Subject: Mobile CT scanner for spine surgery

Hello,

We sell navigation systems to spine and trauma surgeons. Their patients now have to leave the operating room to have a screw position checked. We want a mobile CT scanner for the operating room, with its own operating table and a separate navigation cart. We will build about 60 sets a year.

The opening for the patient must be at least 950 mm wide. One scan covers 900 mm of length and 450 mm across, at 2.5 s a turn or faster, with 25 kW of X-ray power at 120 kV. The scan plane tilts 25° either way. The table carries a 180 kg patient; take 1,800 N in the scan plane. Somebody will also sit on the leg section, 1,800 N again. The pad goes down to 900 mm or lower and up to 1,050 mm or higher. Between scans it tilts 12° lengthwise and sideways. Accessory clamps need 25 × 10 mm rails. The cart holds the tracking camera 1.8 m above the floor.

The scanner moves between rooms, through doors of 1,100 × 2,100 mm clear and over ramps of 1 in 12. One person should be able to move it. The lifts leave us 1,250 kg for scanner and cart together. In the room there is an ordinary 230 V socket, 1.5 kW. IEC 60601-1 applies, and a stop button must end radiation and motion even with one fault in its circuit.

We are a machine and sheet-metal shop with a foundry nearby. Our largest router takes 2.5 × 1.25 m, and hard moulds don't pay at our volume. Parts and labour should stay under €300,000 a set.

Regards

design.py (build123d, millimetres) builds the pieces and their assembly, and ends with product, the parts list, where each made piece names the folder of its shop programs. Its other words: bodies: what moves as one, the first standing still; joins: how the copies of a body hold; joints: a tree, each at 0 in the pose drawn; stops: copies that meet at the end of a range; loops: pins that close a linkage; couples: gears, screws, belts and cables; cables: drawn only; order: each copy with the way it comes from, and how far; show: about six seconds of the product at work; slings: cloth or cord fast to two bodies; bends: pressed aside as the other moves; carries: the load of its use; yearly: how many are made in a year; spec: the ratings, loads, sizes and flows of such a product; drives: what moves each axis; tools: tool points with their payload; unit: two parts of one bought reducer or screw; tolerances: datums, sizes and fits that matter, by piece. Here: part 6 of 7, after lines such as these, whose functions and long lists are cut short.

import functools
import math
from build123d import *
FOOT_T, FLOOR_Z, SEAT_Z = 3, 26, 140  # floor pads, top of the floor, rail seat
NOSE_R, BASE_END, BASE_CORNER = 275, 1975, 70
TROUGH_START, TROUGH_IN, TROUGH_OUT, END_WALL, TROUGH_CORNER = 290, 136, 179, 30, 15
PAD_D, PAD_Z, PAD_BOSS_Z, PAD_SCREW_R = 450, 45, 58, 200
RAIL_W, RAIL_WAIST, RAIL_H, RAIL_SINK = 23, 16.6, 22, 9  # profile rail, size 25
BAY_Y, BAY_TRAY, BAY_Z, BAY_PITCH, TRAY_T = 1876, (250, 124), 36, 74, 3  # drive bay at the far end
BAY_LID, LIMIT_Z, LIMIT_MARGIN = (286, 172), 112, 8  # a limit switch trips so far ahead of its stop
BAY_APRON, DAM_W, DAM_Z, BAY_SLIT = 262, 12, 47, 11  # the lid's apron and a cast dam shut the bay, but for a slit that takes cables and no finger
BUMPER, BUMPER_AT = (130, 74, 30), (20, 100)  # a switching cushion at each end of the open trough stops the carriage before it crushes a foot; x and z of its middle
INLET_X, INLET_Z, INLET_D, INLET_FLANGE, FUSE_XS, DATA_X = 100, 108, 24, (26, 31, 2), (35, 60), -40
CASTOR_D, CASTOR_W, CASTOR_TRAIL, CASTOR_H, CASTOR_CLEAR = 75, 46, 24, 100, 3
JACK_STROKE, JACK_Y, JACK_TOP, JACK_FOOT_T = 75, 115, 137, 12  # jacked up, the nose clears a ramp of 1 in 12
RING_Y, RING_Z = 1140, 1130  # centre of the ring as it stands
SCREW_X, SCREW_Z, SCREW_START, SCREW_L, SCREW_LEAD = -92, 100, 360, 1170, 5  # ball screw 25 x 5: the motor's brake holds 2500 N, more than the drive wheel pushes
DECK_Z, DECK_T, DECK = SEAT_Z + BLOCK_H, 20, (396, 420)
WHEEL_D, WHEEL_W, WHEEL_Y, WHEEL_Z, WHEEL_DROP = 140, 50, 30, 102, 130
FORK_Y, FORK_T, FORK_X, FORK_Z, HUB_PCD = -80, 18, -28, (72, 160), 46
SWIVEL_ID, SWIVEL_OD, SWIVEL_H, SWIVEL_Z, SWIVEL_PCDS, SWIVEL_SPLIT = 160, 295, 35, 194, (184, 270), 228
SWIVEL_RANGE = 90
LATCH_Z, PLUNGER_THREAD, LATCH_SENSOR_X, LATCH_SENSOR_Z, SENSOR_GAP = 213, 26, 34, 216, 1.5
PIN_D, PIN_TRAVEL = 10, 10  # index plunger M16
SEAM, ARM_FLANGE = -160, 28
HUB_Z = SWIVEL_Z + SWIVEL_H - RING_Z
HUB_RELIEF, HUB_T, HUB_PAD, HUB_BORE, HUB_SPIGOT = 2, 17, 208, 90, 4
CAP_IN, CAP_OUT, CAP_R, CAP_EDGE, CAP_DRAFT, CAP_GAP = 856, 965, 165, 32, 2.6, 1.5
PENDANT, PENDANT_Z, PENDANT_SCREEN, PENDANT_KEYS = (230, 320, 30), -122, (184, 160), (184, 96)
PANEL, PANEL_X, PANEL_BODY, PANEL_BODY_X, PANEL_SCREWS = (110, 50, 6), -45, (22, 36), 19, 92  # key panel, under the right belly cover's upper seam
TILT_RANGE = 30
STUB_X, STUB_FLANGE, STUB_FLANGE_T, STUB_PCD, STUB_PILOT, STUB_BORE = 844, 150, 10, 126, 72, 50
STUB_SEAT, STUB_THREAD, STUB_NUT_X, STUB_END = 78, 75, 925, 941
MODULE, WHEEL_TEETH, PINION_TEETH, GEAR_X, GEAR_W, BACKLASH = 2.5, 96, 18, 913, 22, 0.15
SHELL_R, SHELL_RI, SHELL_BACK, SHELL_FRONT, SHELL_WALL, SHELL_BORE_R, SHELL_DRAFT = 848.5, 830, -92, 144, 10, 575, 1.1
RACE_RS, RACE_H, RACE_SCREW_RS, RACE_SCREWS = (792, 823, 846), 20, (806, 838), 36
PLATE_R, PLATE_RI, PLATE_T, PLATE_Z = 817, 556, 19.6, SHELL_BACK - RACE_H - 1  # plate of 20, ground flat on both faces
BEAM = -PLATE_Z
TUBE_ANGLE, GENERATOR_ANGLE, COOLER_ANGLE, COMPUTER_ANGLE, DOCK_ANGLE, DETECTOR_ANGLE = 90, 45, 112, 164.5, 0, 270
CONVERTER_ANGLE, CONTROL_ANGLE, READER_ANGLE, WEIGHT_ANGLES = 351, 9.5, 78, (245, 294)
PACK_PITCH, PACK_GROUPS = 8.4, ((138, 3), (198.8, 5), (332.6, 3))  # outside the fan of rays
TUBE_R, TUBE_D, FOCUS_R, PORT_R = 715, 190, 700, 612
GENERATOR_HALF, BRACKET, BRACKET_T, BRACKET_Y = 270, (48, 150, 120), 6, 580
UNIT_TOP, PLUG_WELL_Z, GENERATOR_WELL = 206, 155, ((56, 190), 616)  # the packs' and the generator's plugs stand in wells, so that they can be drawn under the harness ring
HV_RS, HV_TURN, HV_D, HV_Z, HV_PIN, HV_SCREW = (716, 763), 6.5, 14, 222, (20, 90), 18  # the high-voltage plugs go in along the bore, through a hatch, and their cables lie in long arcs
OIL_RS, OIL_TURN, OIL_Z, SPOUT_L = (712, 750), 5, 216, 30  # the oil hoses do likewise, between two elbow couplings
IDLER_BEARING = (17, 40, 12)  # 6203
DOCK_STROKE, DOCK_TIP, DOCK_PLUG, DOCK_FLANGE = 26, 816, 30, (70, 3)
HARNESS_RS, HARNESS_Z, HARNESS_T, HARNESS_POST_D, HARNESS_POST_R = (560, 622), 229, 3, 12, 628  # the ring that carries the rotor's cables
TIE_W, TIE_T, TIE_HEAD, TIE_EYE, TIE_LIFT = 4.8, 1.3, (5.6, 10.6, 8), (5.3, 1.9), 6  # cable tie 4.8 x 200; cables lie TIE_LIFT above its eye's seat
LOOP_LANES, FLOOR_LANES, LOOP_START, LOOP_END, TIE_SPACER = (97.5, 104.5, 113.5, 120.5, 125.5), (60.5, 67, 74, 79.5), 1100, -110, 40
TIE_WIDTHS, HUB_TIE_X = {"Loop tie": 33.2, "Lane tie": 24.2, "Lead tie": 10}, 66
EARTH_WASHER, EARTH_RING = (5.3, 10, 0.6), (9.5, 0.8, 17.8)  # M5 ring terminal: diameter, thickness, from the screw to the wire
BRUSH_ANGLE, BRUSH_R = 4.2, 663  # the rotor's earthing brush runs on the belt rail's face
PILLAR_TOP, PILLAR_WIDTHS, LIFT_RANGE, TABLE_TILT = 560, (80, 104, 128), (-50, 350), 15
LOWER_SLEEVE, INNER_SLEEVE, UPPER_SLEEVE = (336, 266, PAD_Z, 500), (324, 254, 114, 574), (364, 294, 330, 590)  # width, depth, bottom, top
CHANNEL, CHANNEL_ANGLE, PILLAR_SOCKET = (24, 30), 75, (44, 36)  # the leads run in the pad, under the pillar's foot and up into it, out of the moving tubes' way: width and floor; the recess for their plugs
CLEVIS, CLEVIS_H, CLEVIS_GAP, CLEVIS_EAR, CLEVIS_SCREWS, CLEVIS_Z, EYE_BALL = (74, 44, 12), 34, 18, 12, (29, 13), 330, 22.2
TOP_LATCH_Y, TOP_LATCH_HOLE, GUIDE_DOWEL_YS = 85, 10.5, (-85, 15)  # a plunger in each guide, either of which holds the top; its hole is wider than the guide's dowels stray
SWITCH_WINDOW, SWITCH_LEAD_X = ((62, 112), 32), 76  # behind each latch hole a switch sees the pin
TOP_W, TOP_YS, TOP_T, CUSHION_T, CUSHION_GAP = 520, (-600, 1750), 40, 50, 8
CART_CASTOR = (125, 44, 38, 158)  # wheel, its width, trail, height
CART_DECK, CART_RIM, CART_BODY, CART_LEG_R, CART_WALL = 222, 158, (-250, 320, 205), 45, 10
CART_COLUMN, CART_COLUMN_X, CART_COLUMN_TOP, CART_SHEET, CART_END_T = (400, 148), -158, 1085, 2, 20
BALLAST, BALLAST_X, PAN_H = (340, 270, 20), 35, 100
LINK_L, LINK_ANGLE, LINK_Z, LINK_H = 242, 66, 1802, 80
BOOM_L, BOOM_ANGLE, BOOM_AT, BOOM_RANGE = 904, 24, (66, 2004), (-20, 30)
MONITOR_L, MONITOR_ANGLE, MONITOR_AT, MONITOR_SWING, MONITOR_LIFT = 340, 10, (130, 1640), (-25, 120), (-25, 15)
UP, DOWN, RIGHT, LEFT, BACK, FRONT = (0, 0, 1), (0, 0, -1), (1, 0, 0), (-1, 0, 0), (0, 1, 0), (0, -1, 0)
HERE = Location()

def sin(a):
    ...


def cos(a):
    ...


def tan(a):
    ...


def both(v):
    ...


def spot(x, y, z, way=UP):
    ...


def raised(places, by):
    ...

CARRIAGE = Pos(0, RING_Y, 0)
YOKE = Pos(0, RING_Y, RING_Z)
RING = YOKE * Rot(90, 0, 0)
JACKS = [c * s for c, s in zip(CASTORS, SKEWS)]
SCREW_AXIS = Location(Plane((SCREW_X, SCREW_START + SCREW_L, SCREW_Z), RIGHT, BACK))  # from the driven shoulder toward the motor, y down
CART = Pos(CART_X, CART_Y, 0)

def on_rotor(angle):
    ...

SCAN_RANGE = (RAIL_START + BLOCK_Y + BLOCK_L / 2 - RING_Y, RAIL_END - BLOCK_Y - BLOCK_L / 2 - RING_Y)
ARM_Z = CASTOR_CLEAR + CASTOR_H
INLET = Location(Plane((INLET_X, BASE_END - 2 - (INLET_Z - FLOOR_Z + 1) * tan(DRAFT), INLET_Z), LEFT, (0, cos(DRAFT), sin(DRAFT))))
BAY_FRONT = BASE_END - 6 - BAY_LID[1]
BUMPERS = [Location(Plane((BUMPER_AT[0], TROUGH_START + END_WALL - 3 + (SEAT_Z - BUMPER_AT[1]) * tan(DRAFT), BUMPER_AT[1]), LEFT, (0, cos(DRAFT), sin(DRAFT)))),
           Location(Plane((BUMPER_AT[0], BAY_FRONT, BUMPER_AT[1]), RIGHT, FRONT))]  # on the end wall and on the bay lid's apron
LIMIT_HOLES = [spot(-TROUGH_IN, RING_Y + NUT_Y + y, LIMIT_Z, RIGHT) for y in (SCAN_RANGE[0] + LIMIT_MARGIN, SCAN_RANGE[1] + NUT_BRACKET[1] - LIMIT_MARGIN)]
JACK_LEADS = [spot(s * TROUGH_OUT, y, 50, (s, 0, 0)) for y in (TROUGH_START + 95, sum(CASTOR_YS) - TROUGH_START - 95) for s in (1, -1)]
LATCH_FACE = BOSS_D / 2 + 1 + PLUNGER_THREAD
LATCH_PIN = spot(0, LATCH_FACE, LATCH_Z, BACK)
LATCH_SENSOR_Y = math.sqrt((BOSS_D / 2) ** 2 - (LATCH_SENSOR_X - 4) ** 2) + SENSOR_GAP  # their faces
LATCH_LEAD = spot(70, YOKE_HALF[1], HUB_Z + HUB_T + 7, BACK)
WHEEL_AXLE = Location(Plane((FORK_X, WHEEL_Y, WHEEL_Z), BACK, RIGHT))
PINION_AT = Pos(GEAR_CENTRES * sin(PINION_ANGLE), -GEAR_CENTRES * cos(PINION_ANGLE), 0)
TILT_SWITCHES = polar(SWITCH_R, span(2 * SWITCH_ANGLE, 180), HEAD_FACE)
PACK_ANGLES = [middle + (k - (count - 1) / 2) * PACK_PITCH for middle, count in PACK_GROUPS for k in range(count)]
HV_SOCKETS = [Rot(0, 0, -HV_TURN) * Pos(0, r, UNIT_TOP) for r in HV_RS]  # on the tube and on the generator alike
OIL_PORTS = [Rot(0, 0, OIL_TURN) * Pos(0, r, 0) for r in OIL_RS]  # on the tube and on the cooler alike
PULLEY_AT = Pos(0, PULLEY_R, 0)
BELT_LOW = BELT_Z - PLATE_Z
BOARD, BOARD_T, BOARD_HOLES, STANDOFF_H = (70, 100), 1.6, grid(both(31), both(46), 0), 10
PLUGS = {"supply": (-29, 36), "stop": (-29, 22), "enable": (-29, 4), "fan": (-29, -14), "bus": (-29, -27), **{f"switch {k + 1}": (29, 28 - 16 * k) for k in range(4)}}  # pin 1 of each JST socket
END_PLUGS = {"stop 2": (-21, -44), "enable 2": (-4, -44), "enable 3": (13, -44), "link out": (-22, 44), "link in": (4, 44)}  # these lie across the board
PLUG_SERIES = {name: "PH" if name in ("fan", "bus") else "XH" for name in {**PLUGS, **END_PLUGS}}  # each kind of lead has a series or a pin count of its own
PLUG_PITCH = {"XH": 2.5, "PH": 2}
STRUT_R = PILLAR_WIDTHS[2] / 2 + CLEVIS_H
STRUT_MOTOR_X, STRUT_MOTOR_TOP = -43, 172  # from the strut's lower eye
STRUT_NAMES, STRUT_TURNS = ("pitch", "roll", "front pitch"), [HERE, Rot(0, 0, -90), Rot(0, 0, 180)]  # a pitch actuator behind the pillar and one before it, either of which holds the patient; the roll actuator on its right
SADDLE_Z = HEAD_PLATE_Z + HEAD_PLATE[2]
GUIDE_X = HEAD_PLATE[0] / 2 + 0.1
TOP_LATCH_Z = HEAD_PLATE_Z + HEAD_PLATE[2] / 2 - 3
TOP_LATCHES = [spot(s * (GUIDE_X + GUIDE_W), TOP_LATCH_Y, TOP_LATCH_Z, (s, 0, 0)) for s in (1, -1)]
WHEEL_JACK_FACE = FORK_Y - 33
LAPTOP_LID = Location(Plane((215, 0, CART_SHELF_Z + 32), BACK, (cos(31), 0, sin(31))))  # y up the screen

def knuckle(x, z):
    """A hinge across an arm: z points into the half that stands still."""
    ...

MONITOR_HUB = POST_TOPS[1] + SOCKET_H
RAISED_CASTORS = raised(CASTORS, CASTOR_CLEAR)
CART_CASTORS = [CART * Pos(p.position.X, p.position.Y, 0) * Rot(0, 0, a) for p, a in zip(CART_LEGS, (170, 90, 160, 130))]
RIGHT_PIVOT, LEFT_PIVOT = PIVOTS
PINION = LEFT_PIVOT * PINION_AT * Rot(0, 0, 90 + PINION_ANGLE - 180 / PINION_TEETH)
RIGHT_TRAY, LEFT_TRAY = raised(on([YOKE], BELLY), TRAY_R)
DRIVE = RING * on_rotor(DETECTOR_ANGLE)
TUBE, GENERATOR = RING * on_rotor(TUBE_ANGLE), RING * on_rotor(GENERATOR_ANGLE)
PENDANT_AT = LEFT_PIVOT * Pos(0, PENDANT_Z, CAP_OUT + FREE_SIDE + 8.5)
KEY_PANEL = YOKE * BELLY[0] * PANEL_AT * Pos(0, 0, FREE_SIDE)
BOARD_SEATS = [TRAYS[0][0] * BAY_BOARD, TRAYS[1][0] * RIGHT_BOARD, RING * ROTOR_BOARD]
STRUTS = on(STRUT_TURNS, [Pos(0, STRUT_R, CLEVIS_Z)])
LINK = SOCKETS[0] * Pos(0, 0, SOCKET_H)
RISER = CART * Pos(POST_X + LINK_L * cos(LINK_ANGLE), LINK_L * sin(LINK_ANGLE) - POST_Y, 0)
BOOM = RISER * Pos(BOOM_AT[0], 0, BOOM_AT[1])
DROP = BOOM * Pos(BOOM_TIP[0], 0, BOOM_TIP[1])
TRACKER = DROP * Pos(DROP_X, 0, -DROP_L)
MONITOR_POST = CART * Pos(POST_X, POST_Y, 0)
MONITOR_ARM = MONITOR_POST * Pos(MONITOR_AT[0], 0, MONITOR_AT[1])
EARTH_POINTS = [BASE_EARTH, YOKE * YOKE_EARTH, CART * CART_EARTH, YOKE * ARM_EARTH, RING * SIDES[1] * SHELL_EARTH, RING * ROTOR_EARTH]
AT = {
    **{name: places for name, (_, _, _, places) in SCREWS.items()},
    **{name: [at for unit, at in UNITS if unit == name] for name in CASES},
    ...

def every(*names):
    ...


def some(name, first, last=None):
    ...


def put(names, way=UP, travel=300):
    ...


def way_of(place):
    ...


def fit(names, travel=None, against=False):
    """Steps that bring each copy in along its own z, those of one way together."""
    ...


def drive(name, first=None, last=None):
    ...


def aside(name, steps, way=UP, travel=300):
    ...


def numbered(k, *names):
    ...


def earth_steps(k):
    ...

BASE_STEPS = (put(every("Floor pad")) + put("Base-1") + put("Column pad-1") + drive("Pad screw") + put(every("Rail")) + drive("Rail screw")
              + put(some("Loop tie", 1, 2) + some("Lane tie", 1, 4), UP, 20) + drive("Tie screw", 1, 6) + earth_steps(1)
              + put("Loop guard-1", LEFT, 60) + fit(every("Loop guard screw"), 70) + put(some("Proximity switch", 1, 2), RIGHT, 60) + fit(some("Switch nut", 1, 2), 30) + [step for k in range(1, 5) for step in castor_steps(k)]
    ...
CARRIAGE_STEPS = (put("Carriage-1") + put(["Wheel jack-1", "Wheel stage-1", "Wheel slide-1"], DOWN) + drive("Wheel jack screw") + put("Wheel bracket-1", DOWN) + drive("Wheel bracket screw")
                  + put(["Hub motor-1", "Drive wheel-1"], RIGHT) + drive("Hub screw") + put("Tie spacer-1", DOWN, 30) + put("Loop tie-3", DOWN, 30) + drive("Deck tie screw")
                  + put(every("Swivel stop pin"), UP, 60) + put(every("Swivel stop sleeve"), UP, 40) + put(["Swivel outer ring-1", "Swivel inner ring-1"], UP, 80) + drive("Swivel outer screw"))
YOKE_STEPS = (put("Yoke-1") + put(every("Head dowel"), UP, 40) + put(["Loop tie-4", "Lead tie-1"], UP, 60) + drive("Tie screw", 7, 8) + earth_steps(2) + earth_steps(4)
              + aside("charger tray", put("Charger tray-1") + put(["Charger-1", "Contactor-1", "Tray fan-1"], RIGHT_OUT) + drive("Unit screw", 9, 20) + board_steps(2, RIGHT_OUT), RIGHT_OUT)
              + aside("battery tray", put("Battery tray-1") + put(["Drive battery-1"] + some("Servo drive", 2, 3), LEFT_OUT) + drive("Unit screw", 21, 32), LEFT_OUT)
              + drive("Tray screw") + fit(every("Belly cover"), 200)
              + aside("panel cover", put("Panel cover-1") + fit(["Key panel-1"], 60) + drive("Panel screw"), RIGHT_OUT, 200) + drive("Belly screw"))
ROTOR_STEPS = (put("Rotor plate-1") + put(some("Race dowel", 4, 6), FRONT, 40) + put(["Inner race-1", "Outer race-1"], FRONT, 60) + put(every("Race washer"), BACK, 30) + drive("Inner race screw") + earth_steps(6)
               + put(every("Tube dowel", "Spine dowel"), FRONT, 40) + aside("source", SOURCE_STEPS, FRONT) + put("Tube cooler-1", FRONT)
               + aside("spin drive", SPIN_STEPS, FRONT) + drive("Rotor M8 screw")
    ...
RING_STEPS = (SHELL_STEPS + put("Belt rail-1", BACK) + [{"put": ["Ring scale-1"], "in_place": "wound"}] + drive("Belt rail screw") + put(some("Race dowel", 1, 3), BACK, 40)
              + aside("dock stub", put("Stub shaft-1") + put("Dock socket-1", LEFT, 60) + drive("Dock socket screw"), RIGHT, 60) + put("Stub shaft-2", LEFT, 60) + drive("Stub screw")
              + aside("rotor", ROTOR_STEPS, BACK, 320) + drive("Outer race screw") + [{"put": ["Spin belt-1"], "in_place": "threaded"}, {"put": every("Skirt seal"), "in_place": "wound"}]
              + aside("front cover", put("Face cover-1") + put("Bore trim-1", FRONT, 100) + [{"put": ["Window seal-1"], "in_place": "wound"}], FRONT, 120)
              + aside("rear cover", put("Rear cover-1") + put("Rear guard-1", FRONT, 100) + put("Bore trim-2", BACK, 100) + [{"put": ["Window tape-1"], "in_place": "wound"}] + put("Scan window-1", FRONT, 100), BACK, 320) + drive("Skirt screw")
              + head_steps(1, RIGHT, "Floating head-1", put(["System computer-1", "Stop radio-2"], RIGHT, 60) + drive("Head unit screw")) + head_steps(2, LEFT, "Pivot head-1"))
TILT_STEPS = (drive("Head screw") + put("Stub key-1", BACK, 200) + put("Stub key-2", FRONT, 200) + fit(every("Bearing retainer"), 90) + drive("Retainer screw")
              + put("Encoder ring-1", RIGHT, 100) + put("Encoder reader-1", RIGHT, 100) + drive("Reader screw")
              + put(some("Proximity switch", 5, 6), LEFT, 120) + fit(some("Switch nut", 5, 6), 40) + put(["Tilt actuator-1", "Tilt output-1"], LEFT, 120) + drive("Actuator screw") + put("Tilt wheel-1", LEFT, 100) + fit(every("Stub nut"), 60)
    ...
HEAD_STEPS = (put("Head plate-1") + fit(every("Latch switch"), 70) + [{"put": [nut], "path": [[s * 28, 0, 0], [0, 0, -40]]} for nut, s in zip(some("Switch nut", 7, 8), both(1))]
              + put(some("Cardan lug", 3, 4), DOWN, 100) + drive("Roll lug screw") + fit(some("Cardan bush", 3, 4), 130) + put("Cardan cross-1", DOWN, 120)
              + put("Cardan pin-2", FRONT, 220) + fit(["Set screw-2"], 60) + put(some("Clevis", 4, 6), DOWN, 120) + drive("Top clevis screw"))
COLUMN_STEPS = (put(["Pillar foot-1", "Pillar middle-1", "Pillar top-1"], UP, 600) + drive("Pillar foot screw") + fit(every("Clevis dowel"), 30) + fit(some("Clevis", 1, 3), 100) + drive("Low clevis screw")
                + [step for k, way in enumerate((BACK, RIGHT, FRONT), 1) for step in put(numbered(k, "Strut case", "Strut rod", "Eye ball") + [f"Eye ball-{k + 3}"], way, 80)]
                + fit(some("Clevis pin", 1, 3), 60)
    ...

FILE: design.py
TOP_STEPS = (put("Saddle-1") + put(every("Table stop pin", "Guide dowel"), DOWN, 50) + put(every("Table guide", "Left guide"), DOWN, 60) + drive("Guide screw") + put("Table board-1") + drive("Saddle screw")
             + fit(every("Rail spacer"), 40) + fit(every("Side rail"), 40) + fit(every("Side rail screw"), 50) + put(every("Leg arm"), DOWN) + put("Leg board-1", DOWN) + drive("Leg arm screw") + put(every("Cushion", "Leg cushion")))

CART_TOP_STEPS = (put("Cart top-1") + put(["Camera post-1", "Monitor post-1"]) + drive("Post screw") + put("Column end-2", DOWN, 60) + drive("Column end screw", 5, 8)
                  + aside("shelf", put("Cart shelf-1") + put("Laptop-1") + put("Laptop screen-1", way_of(LAPTOP_LID), 20) + drive("Laptop screw"), RIGHT)
                  + put("Cart cheek-1", BACK, 60) + put("Cart cheek-2", FRONT, 60) + drive("Cheek screw"))
CART_STEPS = (put("Cart base-1") + [step for k in range(1, 5) for step in put(numbered(k, "Cart castor stem", "Cart castor fork", "Cart castor wheel"), DOWN, 60)]
              + earth_steps(3) + put("Column end-1") + drive("Column end screw", 1, 4) + put("Cart column-1", LEFT) + put("Cart column-2", RIGHT) + drive("Cart column screw", 1, 10) + fit(every("Cart grommet"), 20)
              + put("Backup supply-1") + put("Cart computer-1") + drive("Cart box screw") + put("Ballast-1", DOWN, 100) + put("Transformer pan-1", DOWN, 100) + drive("Ballast screw")
              + aside("cart top", CART_TOP_STEPS) + drive("Cart column screw", 11, 20) + put("Drawer-1", DOWN) + drive("Drawer screw") + put("Side tray-1", DOWN) + drive("Side tray screw")
              + put(every("Monitor socket", "Monitor hub", "Monitor arm")) + drive("Socket screw", 5, 8)
              + put(every("Monitor", "Monitor screen"), RIGHT, 80) + drive("Monitor screw")
              + put(every("Camera socket", "Camera link", "Camera riser", "Camera boom", "Drop tube", "Tracking camera")) + drive("Socket screw", 1, 4))
ORDER = (BASE_STEPS + aside("carriage", CARRIAGE_STEPS) + drive("Carriage screw") + aside("yoke", YOKE_STEPS) + drive("Swivel inner screw") + put(numbered(1, "Sensing plunger body", "Sensing plunger pin"), BACK, 60)
         + put(some("Proximity switch", 3, 4), BACK, 60) + fit(some("Switch nut", 3, 4), 40) + put("Hub lid-1") + drive("Hub lid screw") + aside("ring", RING_STEPS, UP, 1200) + TILT_STEPS + COLUMN_STEPS
         + aside("tabletop", TOP_STEPS, FRONT, 2100) + put(numbered(1, "Plunger body", "Plunger pin"), RIGHT, 60) + put(numbered(2, "Plunger body", "Plunger pin"), LEFT, 60) + put(every("Instrument tray", "Tray foam")) + aside("cart", CART_STEPS, LEFT, 1000))


def listed(steps):
    """All copies that these steps put together."""
    return [name for step in steps for name in (listed(step["steps"]) if "steps" in step else step["put"]) if name[0] != "@"]


def without(names, *others):
    return [name for name in names if not any(name in other for other in others)]


TABLE_LATCHES = ("right table latch", "left table latch")
MOVING = {
    **{f"castor lift {k}": numbered(k, "Castor slide", "Castor arm", "Castor stem") + some("Castor arm screw", 4 * k - 3, 4 * k) for k in range(1, 5)},
    **{f"{piece.lower()} {k}": [f"{piece}-{k}"] for piece in ("Castor fork", "Castor wheel", "Cart castor fork", "Cart castor wheel") for k in range(1, 5)},
    "ball screw": every("Ball screw", "Screw bearing inner", "Screw lock nut", "Coupling", "Coupling screw", "Scan motor shaft"),
    "wheel slide": every("Wheel slide", "Wheel bracket", "Wheel bracket screw", "Hub motor", "Hub screw"),
    "wheel stage": ["Wheel stage-1"],
    "drive wheel": ["Drive wheel-1"],
    "swivel latch": ["Sensing plunger pin-1"],
    "tilt pinion": every("Tilt output", "Tilt pinion", "Pinion washer", "Pinion screw"),
    "spin pulley": every("Spin motor shaft", "Spin pulley") + ["Set screw-3"],
    **{f"idler {k}": numbered(k, "Idler", "Idler bearing outer") for k in (1, 2)},
    "dock plug": ["Dock plug-1"],
    "pillar middle": ["Pillar middle-1"],
    "cardan": every("Cardan cross", "Cardan pin") + some("Set screw", 1, 2),
    **{f"{axis} {part}": [f"Strut {part}-{k}"] for k, axis in enumerate(STRUT_NAMES, 1) for part in ("case", "rod")},
    "tabletop": listed(TOP_STEPS) + every("Plunger body", "Instrument tray", "Tray foam"),
    **{name: [f"Plunger pin-{k}"] for k, name in enumerate(TABLE_LATCHES, 1)},
    **{piece.lower(): [f"{piece}-1"] for piece in ("Camera link", "Camera riser", "Camera boom", "Drop tube", "Tracking camera", "Monitor hub")},
    "monitor arm": every("Monitor arm", "Monitor", "Monitor screen", "Monitor screw"),
}
MOVING["rotor"] = without(listed(ROTOR_STEPS) + ["Spin belt-1"], ["Outer race-1"], *MOVING.values())  # the belt lies still on its rail; only its loop travels with the rotor
HEADS = every("Pivot head", "Floating head", "Tilt bearing outer", "System computer", "Head unit screw") + ["Stop radio-2"]
MOVING["ring"] = without(listed(RING_STEPS) + every("Stub key", "Stub nut", "Tilt wheel", "Encoder ring"), HEADS, *MOVING.values())
MOVING["yoke"] = without(listed(YOKE_STEPS + TILT_STEPS) + HEADS + every("Swivel inner ring", "Swivel inner screw", "Hub lid", "Hub lid screw") + ["Sensing plunger body-1"] + some("Proximity switch", 3, 4) + some("Switch nut", 3, 4), *MOVING.values())
MOVING["carriage"] = without(listed(CARRIAGE_STEPS) + every("Rail block", "Carriage screw", "Ball nut", "Nut bracket", "Ball nut screw"), *MOVING.values())
MOVING["table head"] = without(listed(HEAD_STEPS) + some("Clevis pin", 4, 6) + some("Eye ball", 4, 6), *MOVING.values())
MOVING["pillar top"] = without(listed(COLUMN_STEPS), every("Pillar foot", "Pillar foot screw", "Lower sleeve", "Column guard") + some("Sleeve screw", 1, 4), *MOVING.values())
BODIES = {"base": without(listed(ORDER), *MOVING.values()), **MOVING}


def joint(name, kind, parent, child, place, travel=None, **more):
    """A joint along the z of a place."""
    return {"name": name, "type": kind, "on": parent, "moves": child, "at": list(place.position), "axis": list(way_of(place)), **({"range": list(travel)} if travel else {}), **more}


TOP_OUT, TOP_FREED = TOP_YS[1] + 100, {name: PIN_TRAVEL for name in TABLE_LATCHES}
JOINTS = [
    # The controller lowers the castors only with the carriage between them, which no range can say
    *[j for k, at in enumerate(RAISED_CASTORS, 1) for j in (
        joint(f"base lift {k}", "slide", "base", f"castor lift {k}", JACKS[k - 1] * spot(0, -JACK_Y - 14, ARM_Z, DOWN), (0, JACK_STROKE)),
        joint(f"castor swivel {k}", "hinge", f"castor lift {k}", f"castor fork {k}", at * Pos(0, 0, CASTOR_H - 19)),
        joint(f"castor roll {k}", "hinge", f"castor fork {k}", f"castor wheel {k}", AT["Castor wheel"][k - 1]))],
    joint("scan", "slide", "base", "carriage", spot(0, RING_Y, SEAT_Z + RAIL_H / 2, BACK), SCAN_RANGE),
    joint("ball screw", "hinge", "base", "ball screw", SCREW_AXIS),
    joint("wheel drop", "slide", "carriage", "wheel slide", CARRIAGE * spot(0, FORK_Y - 47, 146, DOWN), (0, WHEEL_DROP)),
    joint("wheel stage", "slide", "carriage", "wheel stage", CARRIAGE * spot(0, FORK_Y - 47, 146, DOWN), (0, WHEEL_DROP / 2)),
    joint("transport wheel", "hinge", "wheel slide", "drive wheel", CARRIAGE * WHEEL_AXLE * Pos(0, 0, -FORK_X)),
    joint("swivel", "hinge", "carriage", "yoke", CARRIAGE * Pos(0, 0, SWIVEL_Z + SWIVEL_H / 2), both(SWIVEL_RANGE), after={"swivel latch": PIN_TRAVEL, **TOP_FREED, "tabletop": TOP_OUT}, holds_by=["Sensing plunger pin-1", "Carriage-1"]),
    joint("swivel latch", "slide", "yoke", "swivel latch", CARRIAGE * LATCH_PIN, (0, PIN_TRAVEL), holds_by=["Sensing plunger pin-1", "Sensing plunger body-1"]),
    # The system computer reads the column's height and angles on its bus, and keeps the ring and the table apart
    joint("tilt", "hinge", "yoke", "ring", RIGHT_PIVOT, both(TILT_RANGE), after={"table lift": 250}),
    joint("tilt pinion", "hinge", "yoke", "tilt pinion", spot(*(PINION * Pos(0, 0, GEAR_X)).position, RIGHT)),
    joint("spin", "hinge", "ring", "rotor", RING * Pos(0, 0, SHELL_BACK - RACE_H / 2)),
    joint("spin pulley", "hinge", "rotor", "spin pulley", DRIVE * PULLEY_AT * Pos(0, 0, BELT_LOW)),
    *[joint(f"idler {k}", "hinge", "rotor", f"idler {k}", at) for k, at in enumerate(raised(AT["Idler bearing inner"], IDLER_BEARING[2] / 2), 1)],
    joint("dock", "slide", "rotor", "dock plug", AT["Dock"][0] * spot(0, 750, BEAM, BACK), (0, DOCK_STROKE)),
    joint("table lift", "slide", "base", "pillar top", Pos(0, 0, CLEVIS_Z), LIFT_RANGE),
    joint("pillar middle", "slide", "base", "pillar middle", Pos(0, 0, CLEVIS_Z), [v / 2 for v in LIFT_RANGE]),
    joint("table pitch", "hinge", "pillar top", "cardan", AT["Cardan pin"][0], both(TABLE_TILT), after={"table lift": 250}),
    joint("table roll", "hinge", "cardan", "table head", AT["Cardan pin"][1], both(TABLE_TILT), after={"table lift": 250}),
    *[j for axis, at in zip(STRUT_NAMES, STRUTS) for j in (
        joint(f"{axis} eye", "ball", "pillar top", f"{axis} case", at, both(5)), joint(f"{axis} stroke", "slide", f"{axis} case", f"{axis} rod", at * Pos(0, 0, 160), both(30)))],
    # The tabletop is taken off before the yoke is swivelled for transport
    joint("tabletop", "slide", "table head", "tabletop", spot(0, 0, SADDLE_Z, FRONT), (0, TOP_OUT), comes_out=True, after=TOP_FREED, holds_by=["Plunger pin-1", "Head plate-1"]),
    *[joint(name, "slide", "tabletop", name, at, (0, PIN_TRAVEL), holds_by=numbered(k, "Plunger pin", "Plunger body")) for k, (name, at) in enumerate(zip(TABLE_LATCHES, TOP_LATCHES), 1)],
    *[j for k, at in enumerate(CART_CASTORS, 1) for j in (
        joint(f"cart castor swivel {k}", "hinge", "base", f"cart castor fork {k}", at * Pos(0, 0, CART_CASTOR[3] - 19)),
        joint(f"cart castor roll {k}", "hinge", f"cart castor fork {k}", f"cart castor wheel {k}", AT["Cart castor wheel"][k - 1]))],
    joint("camera swing", "hinge", "base", "camera link", LINK, holds_by=["Camera socket-1", "Camera link-1"]),
    joint("camera elbow", "hinge", "camera link", "camera riser", RISER * Pos(0, 0, LINK_Z + LINK_H), holds_by=["Camera link-1", "Camera riser-1"]),
    joint("camera lift", "hinge", "camera riser", "camera boom", BOOM * knuckle(0, 0), BOOM_RANGE, holds_by=["Camera riser-1", "Camera boom-1"]),
    joint("camera tilt", "hinge", "camera boom", "drop tube", DROP * knuckle(0, 0), (-BOOM_RANGE[1], -BOOM_RANGE[0]), holds_by=["Camera boom-1", "Drop tube-1"]),
    joint("camera pan", "hinge", "drop tube", "tracking camera", TRACKER, holds_by=["Drop tube-1", "Tracking camera-1"]),
    joint("monitor swing", "hinge", "base", "monitor hub", MONITOR_POST * Pos(0, 0, MONITOR_HUB), MONITOR_SWING, holds_by=["Monitor socket-1", "Monitor hub-1"]),
    joint("monitor lift", "hinge", "monitor hub", "monitor arm", MONITOR_ARM * knuckle(0, 0), MONITOR_LIFT, holds_by=["Monitor hub-1", "Monitor arm-1"]),
]


def pairs(a, b, how):
    return [[x, y, how] for x, y in zip(a, b if len(b) > 1 else b * len(a))]


JOINS = [
    *pairs(every("Floor pad"), ["Base-1"], "glue"), ["Stop button-1", "Right cap-1", "snap"], ["Transport camera-1", "Right cap-1", "snap"],
    *pairs(every("Safety bumper"), ["Base-1", "Bay lid-1"], "glue"), *pairs(every("Screw bearing inner"), ["Ball screw-1"], "press"), *pairs(["Ball screw-1", "Scan motor shaft-1"], ["Coupling-1"], "clamp"),
    *pairs(every("Tilt bearing inner"), every("Stub shaft"), "press"),
    *pairs(every("Idler bearing outer"), every("Idler"), "press"), *pairs(every("Cardan bush"), every("Cardan lug"), "press"),
    ["Cap grommet-1", "Left cap-1", "snap"], *pairs(every("Cart grommet"), every("Cart column"), "snap"),
    *pairs(every("Head dowel"), ["Yoke-1"], "press"), *pairs(some("Race dowel", 1, 3), sorted(every("Shell half") * 2), "press"), *pairs(some("Race dowel", 4, 6), ["Rotor plate-1"], "press"),
    *pairs(every("Clevis dowel"), ["Pillar top-1"], "press"), *pairs(every("Guide dowel"), ["Saddle-1"], "press"),
    *pairs(every("Table stop pin"), ["Saddle-1"], "glue"), *pairs(every("Swivel stop pin"), ["Carriage-1"], "glue"), *pairs(every("Scan stop pin"), ["Base-1"], "glue"),  # retaining compound
    *pairs(every("Holster insert"), ["Holster-1"], "press"),  # set in hot
    *pairs(every("Scan stop sleeve", "Swivel stop sleeve"), every("Scan stop pin", "Swivel stop pin"), "glue"), *pairs(every("Harness tie"), ["Harness ring-1"], "tie"),
    *pairs(every("Bore trim"), every("Face cover", "Rear cover"), "glue"), *pairs(every("Window seal", "Window tape"), every("Bore trim"), "glue"), ["Ring scale-1", "Belt rail-1", "glue"],
    ["Window tape-1", "Scan window-1", "glue"], ["Rear guard-1", "Rear cover-1", "glue"], *pairs(every("Skirt seal"), ["Shell half-1"], "glue"), *pairs(every("Skirt seal"), ["Shell half-2"], "glue"), *pairs(every("Upper sleeve"), ["Sleeve wiper-1"], "glue"),
    *pairs(every("Shell dowel"), ["Shell half-1"], "press"), *pairs(every("Tube dowel", "Spine dowel"), ["Rotor plate-1"], "press"), *pairs(every("Port dowel"), ["X-ray tube-1"], "press"),
    *pairs(every("Window seal"), ["Scan window-1"], "press"),  # the squeezed foam grips it, and it pulls off by hand
    *pairs(["Pendant screen-1", "Pendant keys-1"], ["Pendant case-1"], "glue"), ["Pendant case-1", "Holster-1", "rests"],
    *pairs(["Column plate-1", "Head plate-1"], ["Bellows-1"], "glue"),  # its collars hook onto strips that are glued there
    ["Column guard-1", "Lower sleeve-2", "glue"], *pairs(every("Upper sleeve"), ["Column keypad-1"], "glue"), ["Instrument tray-1", "Leg cushion-1", "rests"], ["Tray foam-1", "Instrument tray-1", "rests"],
    *pairs(every("Cushion"), ["Table board-1"], "rests"), ["Leg cushion-1", "Leg board-1", "rests"],  # kept from sliding by hook-and-loop strips
]


def run(body, frame, *corners):
    """Corners of a cable's way on one body, given in a frame."""
    return [(body, (frame * Pos(*c)).position) for c in corners]


def cable(d, *runs, finish="black rubber"):
    """A cable along straight runs, each corner rounded to three diameters or more where its legs are long enough."""
    way = [corner for part in runs for corner in part]
    legs = [b - a for (_, a), (_, b) in zip(way, way[1:])]
    room = [leg.length * (0.48 if 0 < k < len(legs) - 1 else 0.85) for k, leg in enumerate(legs)]
    through = [(way[0][0], way[0][1], legs[0])]
    for k, ((body, p), a, b) in enumerate(zip(way[1:], legs, legs[1:])):
        turn, u, v = a.get_angle(b), a.normalized(), b.normalized()
        if turn < 25 and max(a.length, b.length) < min(200, 1.6 * a.length, 1.6 * b.length):
            through.append((body, p, u + v))
        else:
            back = min(3.5 * d * tan(turn / 2) + 6, *room[k:k + 2])
            middle = [(body, p + (v - u).normalized() * back * tan(turn / 4), u + v)] if turn > 50 and d >= 4 else []
            through += [(body, p - u * back, a), *middle, (body, p + v * back, b)]
    through.append((way[-1][0], way[-1][1], legs[-1]))
    return {"d": d, "finish": finish, "through": [[body, [round(v, 1) for v in p], [round(v, 3) for v in t.normalized()]] for body, p, t in through]}


# Cable ways
LANE_Z, LOOP_Z, HUB_WAY_Z = FLOOR_Z + TIE_LIFT, DECK_Z - TIE_SPACER - TIE_LIFT, HUB_Z + HUB_T + TIE_LIFT
LOOP_Y, SLIT_Z, ARM_R = 685, DAM_Z + BAY_SLIT / 2, 912
STRUT_LOOP_X, STRUT_LOOP_Y, STRUT_LOOP_Z = -110, 40, 535


def along_floor(x, y):
    return run("base", HERE, (x, y, LANE_Z))


def from_bay(x, lane, z=SLIT_Z):
    """Out of the front of a unit in the drive bay and down into a lane on the floor."""
    return run("base", HERE, (x, BAY_Y - 55, z), (x, BAY_Y - 90, z), (lane, BAY_Y - 170, LANE_Z))


def rolling_loop(x):
    """Five cables, bonded to a stiff flat band and tied to the floor at mid-travel and under the carriage, roll under their guard as it moves. Drawn as five"""
    return along_floor(x, LOOP_START) + run("base", HERE, (x, LOOP_Y, LANE_Z)) + run("carriage", HERE, (x, LOOP_Y, LOOP_Z), (x, RING_Y + LOOP_END + 12, LOOP_Z))


def up_the_hub(x, y, side, pass_y):
    """From under the carriage through the hollow swivel, and out between the hub's screws."""
    return run("carriage", CARRIAGE, (x, y, LOOP_Z), (36, y, LOOP_Z)) + run("yoke", YOKE, (14 * side, pass_y, HUB_WAY_Z), *[(side * (HUB_TIE_X + x), pass_y, HUB_WAY_Z) for x in (0, 84)])


def in_arm(side, y, first, last):
    """Inside an arm, between two angles below the tilt axis."""
    steps = max(1, round(abs(last - first) / 6))
    return run("yoke", YOKE, *[(side * ARM_R * cos(a), y, -ARM_R * sin(a)) for k in range(steps + 1) for a in [first + (last - first) * k / steps]])


def to_tray(side, y, *corners, upper=False):
    """Under the ledge at one end of a belly cover and on over the tray."""
    s = -1 if upper else 1
    return run("yoke", RIGHT_TRAY if side > 0 else LEFT_TRAY, (s * 300, side * y, -18), (s * 235, side * y, 14), *corners)


def hub_to_tray(side, y, *corners):
    return in_arm(side, y, 74, 69) + to_tray(side, y, *corners)


def tray_to_head(side, y, start, *corners, z=902):
    """From a unit on the tray up the arm and through its top into the pivot head."""
    head = RIGHT_PIVOT if side > 0 else LEFT_PIVOT
    return to_tray(side, start[-1][1] * side, *start[::-1], upper=True)[::-1] + in_arm(side, start[-1][1] * side / 2, 24, 24)[:1] + in_arm(side, y * side, 17, 17)[:1] + run("yoke", head, (y, SEAM - 40, z), *corners)


def over_hub(y):
    return run("yoke", YOKE, (-150, y, HUB_WAY_Z), (150, y, HUB_WAY_Z))


def across_hub(y, left, right):
    return hub_to_tray(-1, y, *left[::-1])[::-1] + over_hub(y) + hub_to_tray(1, y, *right)


def up_an_arm(side, y, lane, height, x, *corners, z=914):
    """From the hub, past the units of a tray, into a pivot head."""
    return hub_to_tray(side, y) + tray_to_head(side, x, [(190, lane, 22), (140, lane, height), (-130, lane, height), (-185, lane, 22)], *corners, z=z)


def to_computer(x, port, z):
    """In the right head, from the cable way to a port of the system computer."""
    return (x, -104 + (x + 12) * 0.6, z), (port, -104 + (x + 12) * 0.6, z), (port, -55, z)


def to_pendant(x):
    return (x, SEAM + 18, 915), (x, SEAM + 18, CAP_OUT + 22.5), (x, PENDANT_Z + PENDANT[1] - 16 - PENDANT_SCREEN[1], CAP_OUT + 22.5)


def harness(d, r, start, end, finish="black rubber", z=None):
    """On the rotor: from one unit up to the harness ring, or only to z, round, and down to another. Each end is an angle and its corners."""
    z = z or HARNESS_Z - d / 2 - 0.2
    (a, first), (b, last) = start, end
    a0, a1 = (angle - math.degrees(math.asin(corners[-1][0] / r)) for angle, corners in (start, end))
    steps = max(1, round(abs(a1 - a0) / 12))
    ring_way = run("rotor", RING, *[(r * cos(t), r * sin(t), PLATE_Z + z) for k in range(steps + 1) for t in [a0 + (a1 - a0) * k / steps]])
    return cable(d, run("rotor", RING * on_rotor(a), *first), ring_way, run("rotor", RING * on_rotor(b), *last[::-1]), finish=finish)


def unit_arc(d, start, end, z, finish):
    """From a spout on one unit of the rotor round to a spout on the next: each end is the unit's angle and the place of its socket."""
    (a0, r), (a1, _) = [(angle - math.degrees(math.atan2(at.position.X, at.position.Y)), math.hypot(at.position.X, at.position.Y)) for angle, at in (start, end)]
    a0, a1 = a0 + math.degrees(SPOUT_L / r), a1 - math.degrees(SPOUT_L / r)
    return cable(d, run("rotor", RING, *[(r * cos(a), r * sin(a), PLATE_Z + z) for k in range(9) for a in [a0 + (a1 - a0) * k / 8]]), finish=finish)


def inward(angle, x, face, z, r):
    """A plug on a unit's inner face."""
    return angle, [(x, face, z), (x, r, z)]


def on_top(angle, x, y, top):
    return angle, [(x, y, top)]


def in_well(angle, x, r):
    """A plug of a pack."""
    return on_top(angle, x, r, PLUG_WELL_Z + 8)


def converter(x, r, z=36, turns=0):
    return inward(CONVERTER_ANGLE - 360 * turns, x, 645, z, r)


def spin_drive(x, r, turns=0):
    return CONTROL_ANGLE + 360 * turns, [(x, 682, 42), (x, 682, 90), (x, r, 130)]


def plug(board, name, rise=24, pin=1):
    """From a socket of an interlock board straight up, in the frame of the bay, the right tray or the rotor's control section."""
    frame = (HERE, RIGHT_TRAY, RING * on_rotor(CONTROL_ANGLE))[board]
    along = pin * PLUG_PITCH[PLUG_SERIES[name]]
    x, y = (PLUGS[name][0], PLUGS[name][1] - along) if name in PLUGS else (END_PLUGS[name][0] + along, END_PLUGS[name][1])
    return [tuple((frame.inverse() * BOARD_SEATS[board] * Pos(x, y, STANDOFF_H + BOARD_T + z)).position) for z in (6, 6 + rise)]


def bay_link(name, x, top, rise):
    """From a socket of the bay's board over to the plugs of a drive."""
    way = plug(0, name, rise)
    return cable(4, run("base", HERE, *way, (x, *way[-1][1:]), (x, way[-1][1], top)), finish=GREY)


def to_jack(k, x, lane):
    """A front jack's lead crosses the trough only beyond the reach of the wheel jack."""
    hole_at, s = JACK_LEADS[k].position, 1 - 2 * (k % 2)
    crossing = along_floor(lane, hole_at.Y + 90) + run("base", HERE, (lane, hole_at.Y, hole_at.Z)) if k < 2 else run("base", HERE, (x, hole_at.Y, hole_at.Z))
    return cable(6, from_bay(x, lane)[:3 if k < 2 else 1], crossing, run("base", HERE, (s * (TROUGH_OUT + 30), hole_at.Y, hole_at.Z)))


def from_switch_plug(k, x, pin=1):
    """From a switch socket of the bay's board out through the slit."""
    return run("base", HERE, *plug(0, f"switch {k}", 44 - 6 * k, pin), (x, BAY_Y - 44, 84), (x, BAY_Y - 60, SLIT_Z), (x, BAY_Y - 92, SLIT_Z))


def to_column(x, lane, z):
    """From a lane on the floor through the end wall, along the pad's channel and up into the pillar's foot."""
    return run("base", HERE, (lane, 440, z), (60 + x, 370, 40), (60 + x, 250, 38)) + run("base", Rot(0, 0, CHANNEL_ANGLE), *[(r, -x, h) for r, h in ((200, CHANNEL[1] + 4), (0, CHANNEL[1] + 4), (0, PAD_BOSS_Z + PILLAR_SOCKET[1]))])


def strut_lead(axis, turn):
    """From the pillar's side round its corner to a strut's motor, in a slack loop that takes up the strut's swing."""
    loop = (-PILLAR_WIDTHS[2] / 2, STRUT_LOOP_Y), (STRUT_LOOP_X, STRUT_LOOP_Y), (STRUT_LOOP_X, STRUT_R), (STRUT_MOTOR_X, STRUT_R)
    return cable(5, run("pillar top", turn, *[(x, y, STRUT_LOOP_Z) for x, y in loop]), run(f"{axis} case", turn, (STRUT_MOTOR_X, STRUT_R, CLEVIS_Z + STRUT_MOTOR_TOP)))


def earth_lead(k, body):
    return run(body, EARTH_POINTS[k], *[(EARTH_RING[2] + x, 0, EARTH_WASHER[2] + 2) for x in (0, 18)])


def earth_wire(k, body, *runs):
    return cable(3, earth_lead(k, body), *runs, finish="#7fae2a plastic")


ORANGE, GREY, BLUE, YELLOW = "#d9701e plastic", "grey rubber", "#27496d plastic", "#c9a51c plastic"
COLUMN_X, HUB_LEAD_X = CART_COLUMN_X, FORK_X - FORK_T / 2

# Supply rails
#   230 V 6.5 A: inlet, a 10 A fuse in each live core, rolling loop, swivel, charger.
#   Earth: base, yoke and cart each have a screw on bare metal. A wire through the left stub shaft bonds the ring's shell to the yoke, and a brush on the belt rail bonds the rotor to the shell.
#   48 V, 40 A at most: the charger (54 V 10 A) floats the drive battery; through the contactor it feeds the tilt and wheel servo drives and the jack drive, whose fused outlets feed the scan drive and the column, 20 A each.
#     The column's controller runs the lift (5.2 A) and the three struts (4.2 A each), reads the keypad, and allows pitch and roll only while both latch switches see their pins.
#   24 V 12 A a channel: jack drive to four castor jacks with their end switches, and to the wheel jack.
#   24 V 3 A, from mains or battery: charger to the yoke's board, and from there to the base's board, tray fan, switches, bumpers, the swivel's plunger and the system computer, which feeds pendant, key panel, camera, tilt encoder and the yoke's stop radio.
#   The three boards are alike, so some sockets stay empty.
#   394 V 2 A, 3.58 V a cell: charger, right arm, stub shaft, dock socket; the dock plug meets it when the rotor is parked, and leads it to the converter's charge contactor.
#   360 V, 100 A at most: eleven packs in series, the converter's contactors, generator. 120 kV: generator to tube. 230 V 6 A, three-phase: the generator's anode starter to the tube's stator, with the thermal switch's pair.
#     The packs' monitors report every cell and thermistor along their chain to the converter, which opens the charge contactor at 3.62 V a cell, the discharge contactor at 2.6 V, and both at 55 deg C or if the chain is broken.
#   48 V 25 A and 24 V 10 A on the rotor: converter to spin drive and cooler; to computer (with detector and laser), dock, stop radio and the rotor's board. The spin drive feeds the scale reader, and its output frees the spin brake.
# Heat: the tray fan blows the charger's heat out through the belly vents. The cooler's fans draw 165 m3/h in at the rear cover's lower vent, past detector and packs, and blow it out at the upper one: 10 K for the rotor's 550 W.
# Data: detector and spin drive (with the scale's angle) to the rotor computer; by WLAN to the system computer; by Ethernet to the pendant, and through swivel, loop and the base's socket to the cart.
#   The rotor computer sets kV and mA, starts the anode and reads faults over CAN, and times the exposure to the rotor's angle by the gate pair of the same lead. It also reads the converter and commands the dock over CAN.
#   The system computer's bus reaches the tilt and wheel drives and the yoke's board; by the link cable the base's board; and from there the jack and scan drives and the column.
#   It moves nothing unless the key is on and a pendant key is held, and runs scan and tilt only with the plunger home and both swivel switches on their marks. A pressed bumper drops the base's relays until the carriage is sent the other way.
# Stop circuit: two channels throughout, A switching +24 V and B switching 0 V, so that a short between them trips the board's fuse. Each holds a force-guided relay, and the board reads back its rest contact and its output.
#   On the yoke's board the stop button and the pendant's stop key lie in series. Its outputs feed both ends of the contactor's coil, both torque-off inputs of the tilt and wheel drives, the stop radio,
#   and by the link cable the relays of the base's board (scan drive, jack drive, column). On the rotor's board the stop radio and the dock's home contacts lie in series; its outputs enable the generator,
#   the generator's contactors and the spin drive. A stop or a lost signal so ends the exposure and closes every brake, and the rotor stands in 3 s; nor can it start while the dock's plug is out.
#   Channel A leaves each enable socket through its own diode, so that channel B cannot feed it through a coil.
CABLES = [
    # mains, and the 48 V supply of the base
    cable(9, run("base", HERE, (INLET_X, BASE_END - 48, INLET_Z), (INLET_X, BAY_Y + 20, INLET_Z), (117, BAY_Y - 30, SLIT_Z), (117, BAY_Y - 100, SLIT_Z), (LOOP_LANES[2], BAY_Y - 200, LANE_Z)), rolling_loop(LOOP_LANES[2]), up_the_hub(LOOP_LANES[2], -17, 1, -9.5), hub_to_tray(1, -40, (160, -40, 20), (115, -40, 20))),
    cable(9, from_bay(22, LOOP_LANES[1]), rolling_loop(LOOP_LANES[1]), up_the_hub(LOOP_LANES[1], -27, 1, -0.5), hub_to_tray(1, 14, (140, 14, 16), (100, 14, 16), (68, 34, 16))),
    # the link cable, from the base's board to the yoke's: 24 V, both stop channels and the bus
    cable(5, run("base", HERE, *plug(0, "link in", 30), (124.5, BAY_Y + 44, 86), (124.5, BAY_Y, SLIT_Z), (124.5, BAY_Y - 100, SLIT_Z), (LOOP_LANES[3], BAY_Y - 200, LANE_Z)), rolling_loop(LOOP_LANES[3]),
          up_the_hub(LOOP_LANES[3], -2, 1, 11.5), hub_to_tray(1, 32, (190, 22, 20), (140, 22, 64), (-80, 22, 64), *plug(1, "link out", 44)[::-1]), finish=YELLOW),
    # Ethernet: the base's socket to the system computer
    cable(5, run("base", HERE, (DATA_X, BASE_END - 48, INLET_Z), (DATA_X, BAY_Y + 16, INLET_Z + 16), (130, BAY_Y + 6, INLET_Z + 16), (130, BAY_Y - 34, SLIT_Z), (130, BAY_Y - 100, SLIT_Z), (LOOP_LANES[4], BAY_Y - 200, LANE_Z)), rolling_loop(LOOP_LANES[4]),
          up_the_hub(LOOP_LANES[4], -9, 1, 6.5), up_an_arm(1, 26, 4, 64, -12, *to_computer(-12, -132, 914)), finish=BLUE),
    *[cable(5, run("base", INLET, (5, -y, -END_WALL - 14), (5, -y, -z), (x, 0, -z), (x, 0, -40)), finish=colour) for x, y, z, colour in zip(FUSE_XS, (0, 6), (60, 68), ("#6b4226 plastic", BLUE))],  # each live core, out to its fuse and back
    # earth: inlet to base, charger to yoke, transformer to cart, shell to yoke, brush to rotor
    earth_wire(0, "base", run("base", HERE, (84, 1778, SLIT_Z), (88, BAY_FRONT + 16, SLIT_Z), (INLET_X - 7, 1830, INLET_Z + 6), (INLET_X - 7, BASE_END - 48, INLET_Z + 6))),
    earth_wire(1, "yoke", in_arm(1, -80, 74, 69), to_tray(1, -72, (160, -72, 20), (115, -72, 20))),
    earth_wire(2, "base", run("base", CART, (COLUMN_X, 7, CART_DECK + 14), (COLUMN_X, 7, 190), (COLUMN_X - 20, 7, 150), (BALLAST_X - BALLAST[0] / 2 - 15, 7, 130))),
    earth_wire(4, "ring", run("ring", LEFT_PIVOT, (0, 0, STUB_X - 19), (0, 0, STUB_X + 20)), run("yoke", LEFT_PIVOT, (0, 0, STUB_END + 11), (20, -100, STUB_END + 11)), earth_lead(3, "yoke")[::-1]),
    earth_wire(5, "rotor", run("rotor", RING * on_rotor(BRUSH_ANGLE), (0, BRUSH_R + 32, 12), (0, BRUSH_R + 20, 12))),
    # drive bay: 48 V and bus from the jack drive on to the scan drive; the board's bus and its enable to each
    cable(7, run("base", HERE, (-33, BAY_Y + 30, 55), (-41, BAY_Y + 30, 55))),
    cable(4, run("base", HERE, (-33, BAY_Y + 14, 55), (-41, BAY_Y + 14, 55)), finish=GREY),
    *[bay_link(name, -23, 75, 44) for name in ("bus", "enable 2")],
    bay_link("enable", -BAY_PITCH - 23, 81, 48),
    # scan motor with its brake, its encoder, and the two limit switches
    cable(7, run("base", HERE, (SCREW_X - 5, BAY_Y - 55, SLIT_Z), (SCREW_X - 5, BAY_FRONT - 5, SLIT_Z), (SCREW_X - 5, BAY_Y - 97, 57)), finish=ORANGE),
    cable(5, run("base", HERE, (SCREW_X + 7, BAY_Y - 55, SLIT_Z), (SCREW_X + 7, BAY_FRONT - 5, SLIT_Z), (SCREW_X + 7, BAY_Y - 97, 57)), finish=GREY),
    *[cable(3, from_switch_plug(k + 1, 62 + 4 * k), lane, run("base", HERE, (x, y, 53), (-TROUGH_OUT - 12, y, 53), (-TROUGH_OUT - 12, y, LIMIT_Z), *[(-TROUGH_OUT + 0.3, p.position.Y + v, LIMIT_Z) for v in (120, 0)] * k, (-171, p.position.Y, LIMIT_Z)), finish=GREY)
      for k, (p, x, y, lane) in enumerate(zip(LIMIT_HOLES, (sum(FLOOR_LANES[:2]) / 2, 66), (JACK_LEADS[1].position.Y - 3.5, JACK_LEADS[3].position.Y - 3.5), (run("base", HERE, *[(sum(FLOOR_LANES[:2]) / 2, y, LANE_Z + 3) for y in (BAY_Y - 170, 470)]), [])))],
    # the two cores of each bumper at the trough's ends
    *[cable(1.6, from_switch_plug(3, 78 + u, pin), along_floor(FLOOR_LANES[3] + u, BAY_Y - 170), along_floor(FLOOR_LANES[3] + u, 440),
            run("base", BUMPERS[0], (-80, -62, 15 - u), (-80, -15, 15 - u), (-BUMPER[0] / 2, -15, 15 - u)), finish=GREY) for pin, u in enumerate(both(0.8))],
    *[cable(1.6, from_switch_plug(4, 98 + u, pin)[:-1], run("base", BUMPERS[1], (78 + u, SLIT_Z - BUMPER_AT[1], 15 + u), (78 + u, -15, 15 + u), (BUMPER[0] / 2, -15, 15 + u)), finish=GREY) for pin, u in enumerate(both(0.8))],
    # castor jacks, wheel jack and column
    *[to_jack(k, x, lane) for k, (x, lane) in enumerate(((-2, FLOOR_LANES[1]), (-10, FLOOR_LANES[0]), (-18, 0), (-26, 0)))],
    cable(5, from_bay(14, LOOP_LANES[0]), rolling_loop(LOOP_LANES[0])[:-1], run("carriage", CARRIAGE, (LOOP_LANES[0], -60, LOOP_Z), (62, -60, 132), (62, WHEEL_JACK_FACE - 59, 132), (20, WHEEL_JACK_FACE - 59, 132))),
    cable(7, from_bay(6, FLOOR_LANES[2]), to_column(3, FLOOR_LANES[2], LANE_Z)),
    cable(4, run("base", HERE, *plug(0, "link out", 34), (36.5, BAY_Y + 16, 90), (36.5, BAY_Y - 20, SLIT_Z), (36.5, BAY_Y - 90, SLIT_Z), (sum(FLOOR_LANES[1:3]) / 2, BAY_Y - 170, LANE_Z + 3)),
          to_column(-4, sum(FLOOR_LANES[1:3]) / 2, LANE_Z + 3), finish=YELLOW),  # the column's bus and torque enable
    # the latch switches, each with slack for the table's tilt
    *[cable(3, run("table head", HERE, (s * (GUIDE_X - PIN_TRAVEL - SENSOR_GAP - 50), TOP_LATCH_Y, TOP_LATCH_Z), (s * (SWITCH_LEAD_X - 4), TOP_LATCH_Y, TOP_LATCH_Z), (s * (SWITCH_LEAD_X - 4), TOP_LATCH_Y, 690)),
            run("pillar top", HERE, (s * 122, TOP_LATCH_Y + 15, 650), *[(s * x, y, z) for x, y, z in ((SWITCH_LEAD_X, TOP_LATCH_Y, 612), (SWITCH_LEAD_X, TOP_LATCH_Y, 547), (50, TOP_LATCH_Y, 547), (50, PILLAR_WIDTHS[2] / 2, 547))]), finish=GREY) for s in (1, -1)],
    *[strut_lead(axis, turn) for axis, turn in zip(STRUT_NAMES, STRUT_TURNS)],
    cable(0.4, run("pillar top", HERE, (UPPER_SLEEVE[0] / 2, 0, 440), (175, 0, 440), (175, 0, 555), (140, 0, 555), (110, -40, 555), (PILLAR_WIDTHS[2] / 2, -40, 555)), finish=GREY),
    # battery, contactor and the yoke's two servo drives
    cable(8, across_hub(104, [(125, -50, 20), (175, -60, 20)], [(190, 60, 20), (165, 112, 20), (100, 112, 20), (68, 90, 20)]), finish="#a3261c plastic"),
    cable(8, across_hub(-104, [(121, 74, 18), (175, 76, 20)], [(170, -20, 16), (130, 4, 30), (96, 8, 32), (68, 34, 32)]), finish="#a3261c plastic"),
    cable(8, run("yoke", LEFT_TRAY, (-60, 20, 20), (-60, 41, 20))),
    cable(7, run("yoke", LEFT_TRAY, (-11, 74, 18), (11, 74, 18))),
    # their torque enable from the yoke's board and their bus from the system computer, each looped on from the wheel drive to the tilt drive
    cable(4, across_hub(-50, [(121, 88, 18), (175, 62, 14)], [(190, 44, 20), (150, 56, 76), (-23, 56, 76), *plug(1, "enable 2", 12)[::-1]]), finish=YELLOW),
    cable(4, hub_to_tray(-1, -44, (175, 52, 26), (150, 98, 26), (121, 98, 26))[::-1], over_hub(-44), up_an_arm(1, -44, 10, 64, -4, *to_computer(-4, -118, 914)), finish=GREY),
    *[cable(4, run("yoke", LEFT_TRAY, (-11, y, 18), (11, y, 18)), finish=colour) for y, colour in ((88, YELLOW), (98, GREY))],
    cable(7, run("yoke", RIGHT_TRAY, (24, -3, 30), (24, 27, 30)), finish="#a3261c plastic"),
    cable(4, run("yoke", RIGHT_TRAY, *plug(1, "supply"), (-103.5, -3, 44.6)), finish=GREY),
    cable(4, run("yoke", RIGHT_TRAY, *plug(1, "enable"), (-30, 62, 44), (12, 62, 44)), finish=GREY),
    *[cable(1.6, run("yoke", RIGHT_TRAY, *plug(1, "fan", 30, pin), (-10, 18 + 3 * pin, 52), (80, 18 + 3 * pin, 52), (105 + 4 * pin, 18, 18), (105 + 4 * pin, 32, 18)), finish=colour) for pin, colour in enumerate(("#a3261c plastic", "black plastic"))],
    # the hub motor's lead keeps to the wheel bracket's width; its last length is coiled for the wheel's drop
    cable(7, hub_to_tray(-1, -30, (160, 50, 18), (121, 50, 18))[::-1], run("yoke", YOKE, *[(-HUB_TIE_X - x, 0, HUB_WAY_Z) for x in (84, 0)], (-12, 0, HUB_WAY_Z)), run("carriage", CARRIAGE, (-22, -30, 196), (HUB_LEAD_X, -22, 168), (HUB_LEAD_X, WHEEL_Y + 72, 168)),
          run("wheel slide", CARRIAGE, (HUB_LEAD_X, WHEEL_Y + 72, WHEEL_Z), (HUB_LEAD_X, WHEEL_Y + 10, WHEEL_Z)), finish=ORANGE),
    # the swivel's two switches and its plunger
    *[cable(3, run("yoke", CARRIAGE, (x, y, z), *[(x, y, z + 14)] * (k == 2), (x, LATCH_FACE + 52, z + 14 * (k == 2))), run("yoke", YOKE * LATCH_LEAD, (side, 0, 58), (side, 0, -86)), run("yoke", YOKE, *[(u, 77 + 3.2 * k, HUB_WAY_Z) for u in (104, 150)]),
            hub_to_tray(1, 80 + 3 * k, (200, 80 + 3 * k, 14), (165, 101 + 3 * k, 10), (-10, 101 + 3 * k, 24), *plug(1, f"switch {4 - k}", 18 + 5 * k)[::-1]), finish=GREY)
      for k, (x, y, z, side) in enumerate(((LATCH_SENSOR_X, LATCH_SENSOR_Y + 50, LATCH_SENSOR_Z, 3.2), (-LATCH_SENSOR_X, LATCH_SENSOR_Y + 50, LATCH_SENSOR_Z, -3.2), (0, LATCH_FACE + 4, LATCH_Z + 9.5, 0)))],
    # right arm: dock, stop button, stop radio, system computer with tilt encoder and transport camera, key switch and lamp
    cable(5, tray_to_head(1, 0, [(-115, -50, 24), (-160, -50, 20)], (0, SEAM + 20, 902), (0, -90, 954), (0, 0, 954), (0, 0, DOCK_TIP + DOCK_STROKE + 20)), finish=ORANGE),
    cable(5, tray_to_head(1, 10, [*plug(1, "stop", 32), (-125, 28, 50), (-165, 30, 26)], (10, -100, 902), (60, -100, 910), (118, -100, 910)), finish=YELLOW),
    cable(4, tray_to_head(1, -8, [*plug(1, "enable 3", 42), (-125, 77, 56), (-165, 46, 24)], (-8, -80, 902), (-68, -50, 902), (-68, 128, 902), (-35, 128, 902)), finish=YELLOW),
    cable(4, tray_to_head(1, -15, [*plug(1, "bus", 36), (-125, 70, 46), (-160, 78, 24)], *to_computer(-15, -124, 902)), finish=GREY),
    cable(4, run("yoke", RIGHT_PIVOT, (-21, 92, 910), (-100, 92, 910), (-100, 55, 910)), finish=GREY),
    cable(3, run("yoke", RIGHT_PIVOT, (-35, 140, 902), (-90, 110, 902), (-90, 55, 902)), finish=GREY),  # the stop radio's 24 V
    cable(3, run("yoke", RIGHT_PIVOT, (-10, 80, 944), (-70, 80, 940), (-116, 80, 914), (-116, 55, 914)), finish=GREY),
    cable(3, run("yoke", KEY_PANEL, (PANEL_BODY_X, 0, -PANEL_BODY[1]), (PANEL_BODY_X, 0, -PANEL_BODY[1] - 20)), run("yoke", RIGHT_TRAY, (-150, 90, 46), *plug(1, "switch 1")[::-1]), finish=GREY),
    cable(3, run("yoke", KEY_PANEL, (-PANEL_BODY_X, 0, -PANEL_BODY[1]), (-PANEL_BODY_X, 0, -PANEL_BODY[1] - 16)), tray_to_head(1, 12, [(-218, -6, 20)], *to_computer(12, -92, 916), z=916), finish=GREY),
    # left arm: tilt actuator with brake and encoder, its two limit switches, and the pendant
    cable(7, tray_to_head(-1, 10, [(-121, 60, 18), (-160, 60, 18)], (10, -100, 903), (PINION_AT.position.X - 38, -100, 903)), finish=ORANGE),
    *[cable(3, tray_to_head(-1, x, [(-121, y, 18), (-160, y, 18)], (x, -125, 905), (-40 + x + 12, -112, 905), (-40 + x + 12, -112, 856), (-100, -75, 856), (-105, p.position.Y, 856), (p.position.X, p.position.Y, 856), (p.position.X, p.position.Y, 861)), finish=GREY) for p, x, y in zip(TILT_SWITCHES, (-14, -10), (72, 78))],
    cable(4, up_an_arm(-1, 44, 27, 56, -2.2, *to_pendant(-2.2), z=902)[::-1], over_hub(44), hub_to_tray(1, 44, (190, 36, 20), (150, 43, 76), (-23, 43, 76), *plug(1, "stop 2", 12)[::-1]), finish=YELLOW),
    cable(4, up_an_arm(-1, 50, 33, 56, 2.2, *to_pendant(2.2), z=902)[::-1], over_hub(50), up_an_arm(1, 50, 16, 64, 4, *to_computer(4, -104, 914)), finish=BLUE),
    cable(0.4, run("yoke", PENDANT_AT, (0, 100, PENDANT[2] - 4), (0, 100, 18), (0, PENDANT[1] - 16 - PENDANT_SCREEN[1], 18)), finish=GREY),
    # rotor: the string of packs and the chain of their monitors, then generator and tube
    *[harness(8, 600, in_well(a, -14, 600), in_well(b, 14, 600), ORANGE) for a, b in zip(PACK_ANGLES, PACK_ANGLES[1:])],
    harness(8, 600, in_well(PACK_ANGLES[-1], -14, 600), converter(26, 600), ORANGE),
    harness(8, 582, in_well(PACK_ANGLES[0], 14, 582), converter(14, 582, turns=1), ORANGE),
    *[harness(3, 607, in_well(a, -27, 607), in_well(b, 27, 607), GREY, 190 if b - a < 2 * PACK_PITCH else None) for a, b in zip(PACK_ANGLES, PACK_ANGLES[1:])],
    harness(3, 607, in_well(PACK_ANGLES[-1], -27, 607), converter(34, 607, 46), GREY, 190),
    *[harness(8, r, converter(-26, r, z, 1), on_top(GENERATOR_ANGLE, x, y, PLUG_WELL_Z), ORANGE) for r, z, x, y in ((591, 36, 150, 572), (600, 46, 125, 587))],
    *[unit_arc(HV_D, (GENERATOR_ANGLE, at), (TUBE_ANGLE, at), HV_Z, GREY) for at in HV_SOCKETS],
    *[unit_arc(14, (TUBE_ANGLE, at), (COOLER_ANGLE, at), OIL_Z, BLUE) for at in OIL_PORTS],  # oil hoses
    cable(8, run("rotor", GENERATOR, (-GENERATOR_HALF, 725, 54), (-GENERATOR_HALF - 50, 725, 54)), run("rotor", TUBE, (140, TUBE_R, 54), (TUBE_D / 2, TUBE_R, 54)), finish=ORANGE),  # stator and thermal switch
    # rotor: 48 V, 24 V and signals
    harness(7, 614, converter(-14, 614, turns=1), spin_drive(22, 614), z=170),
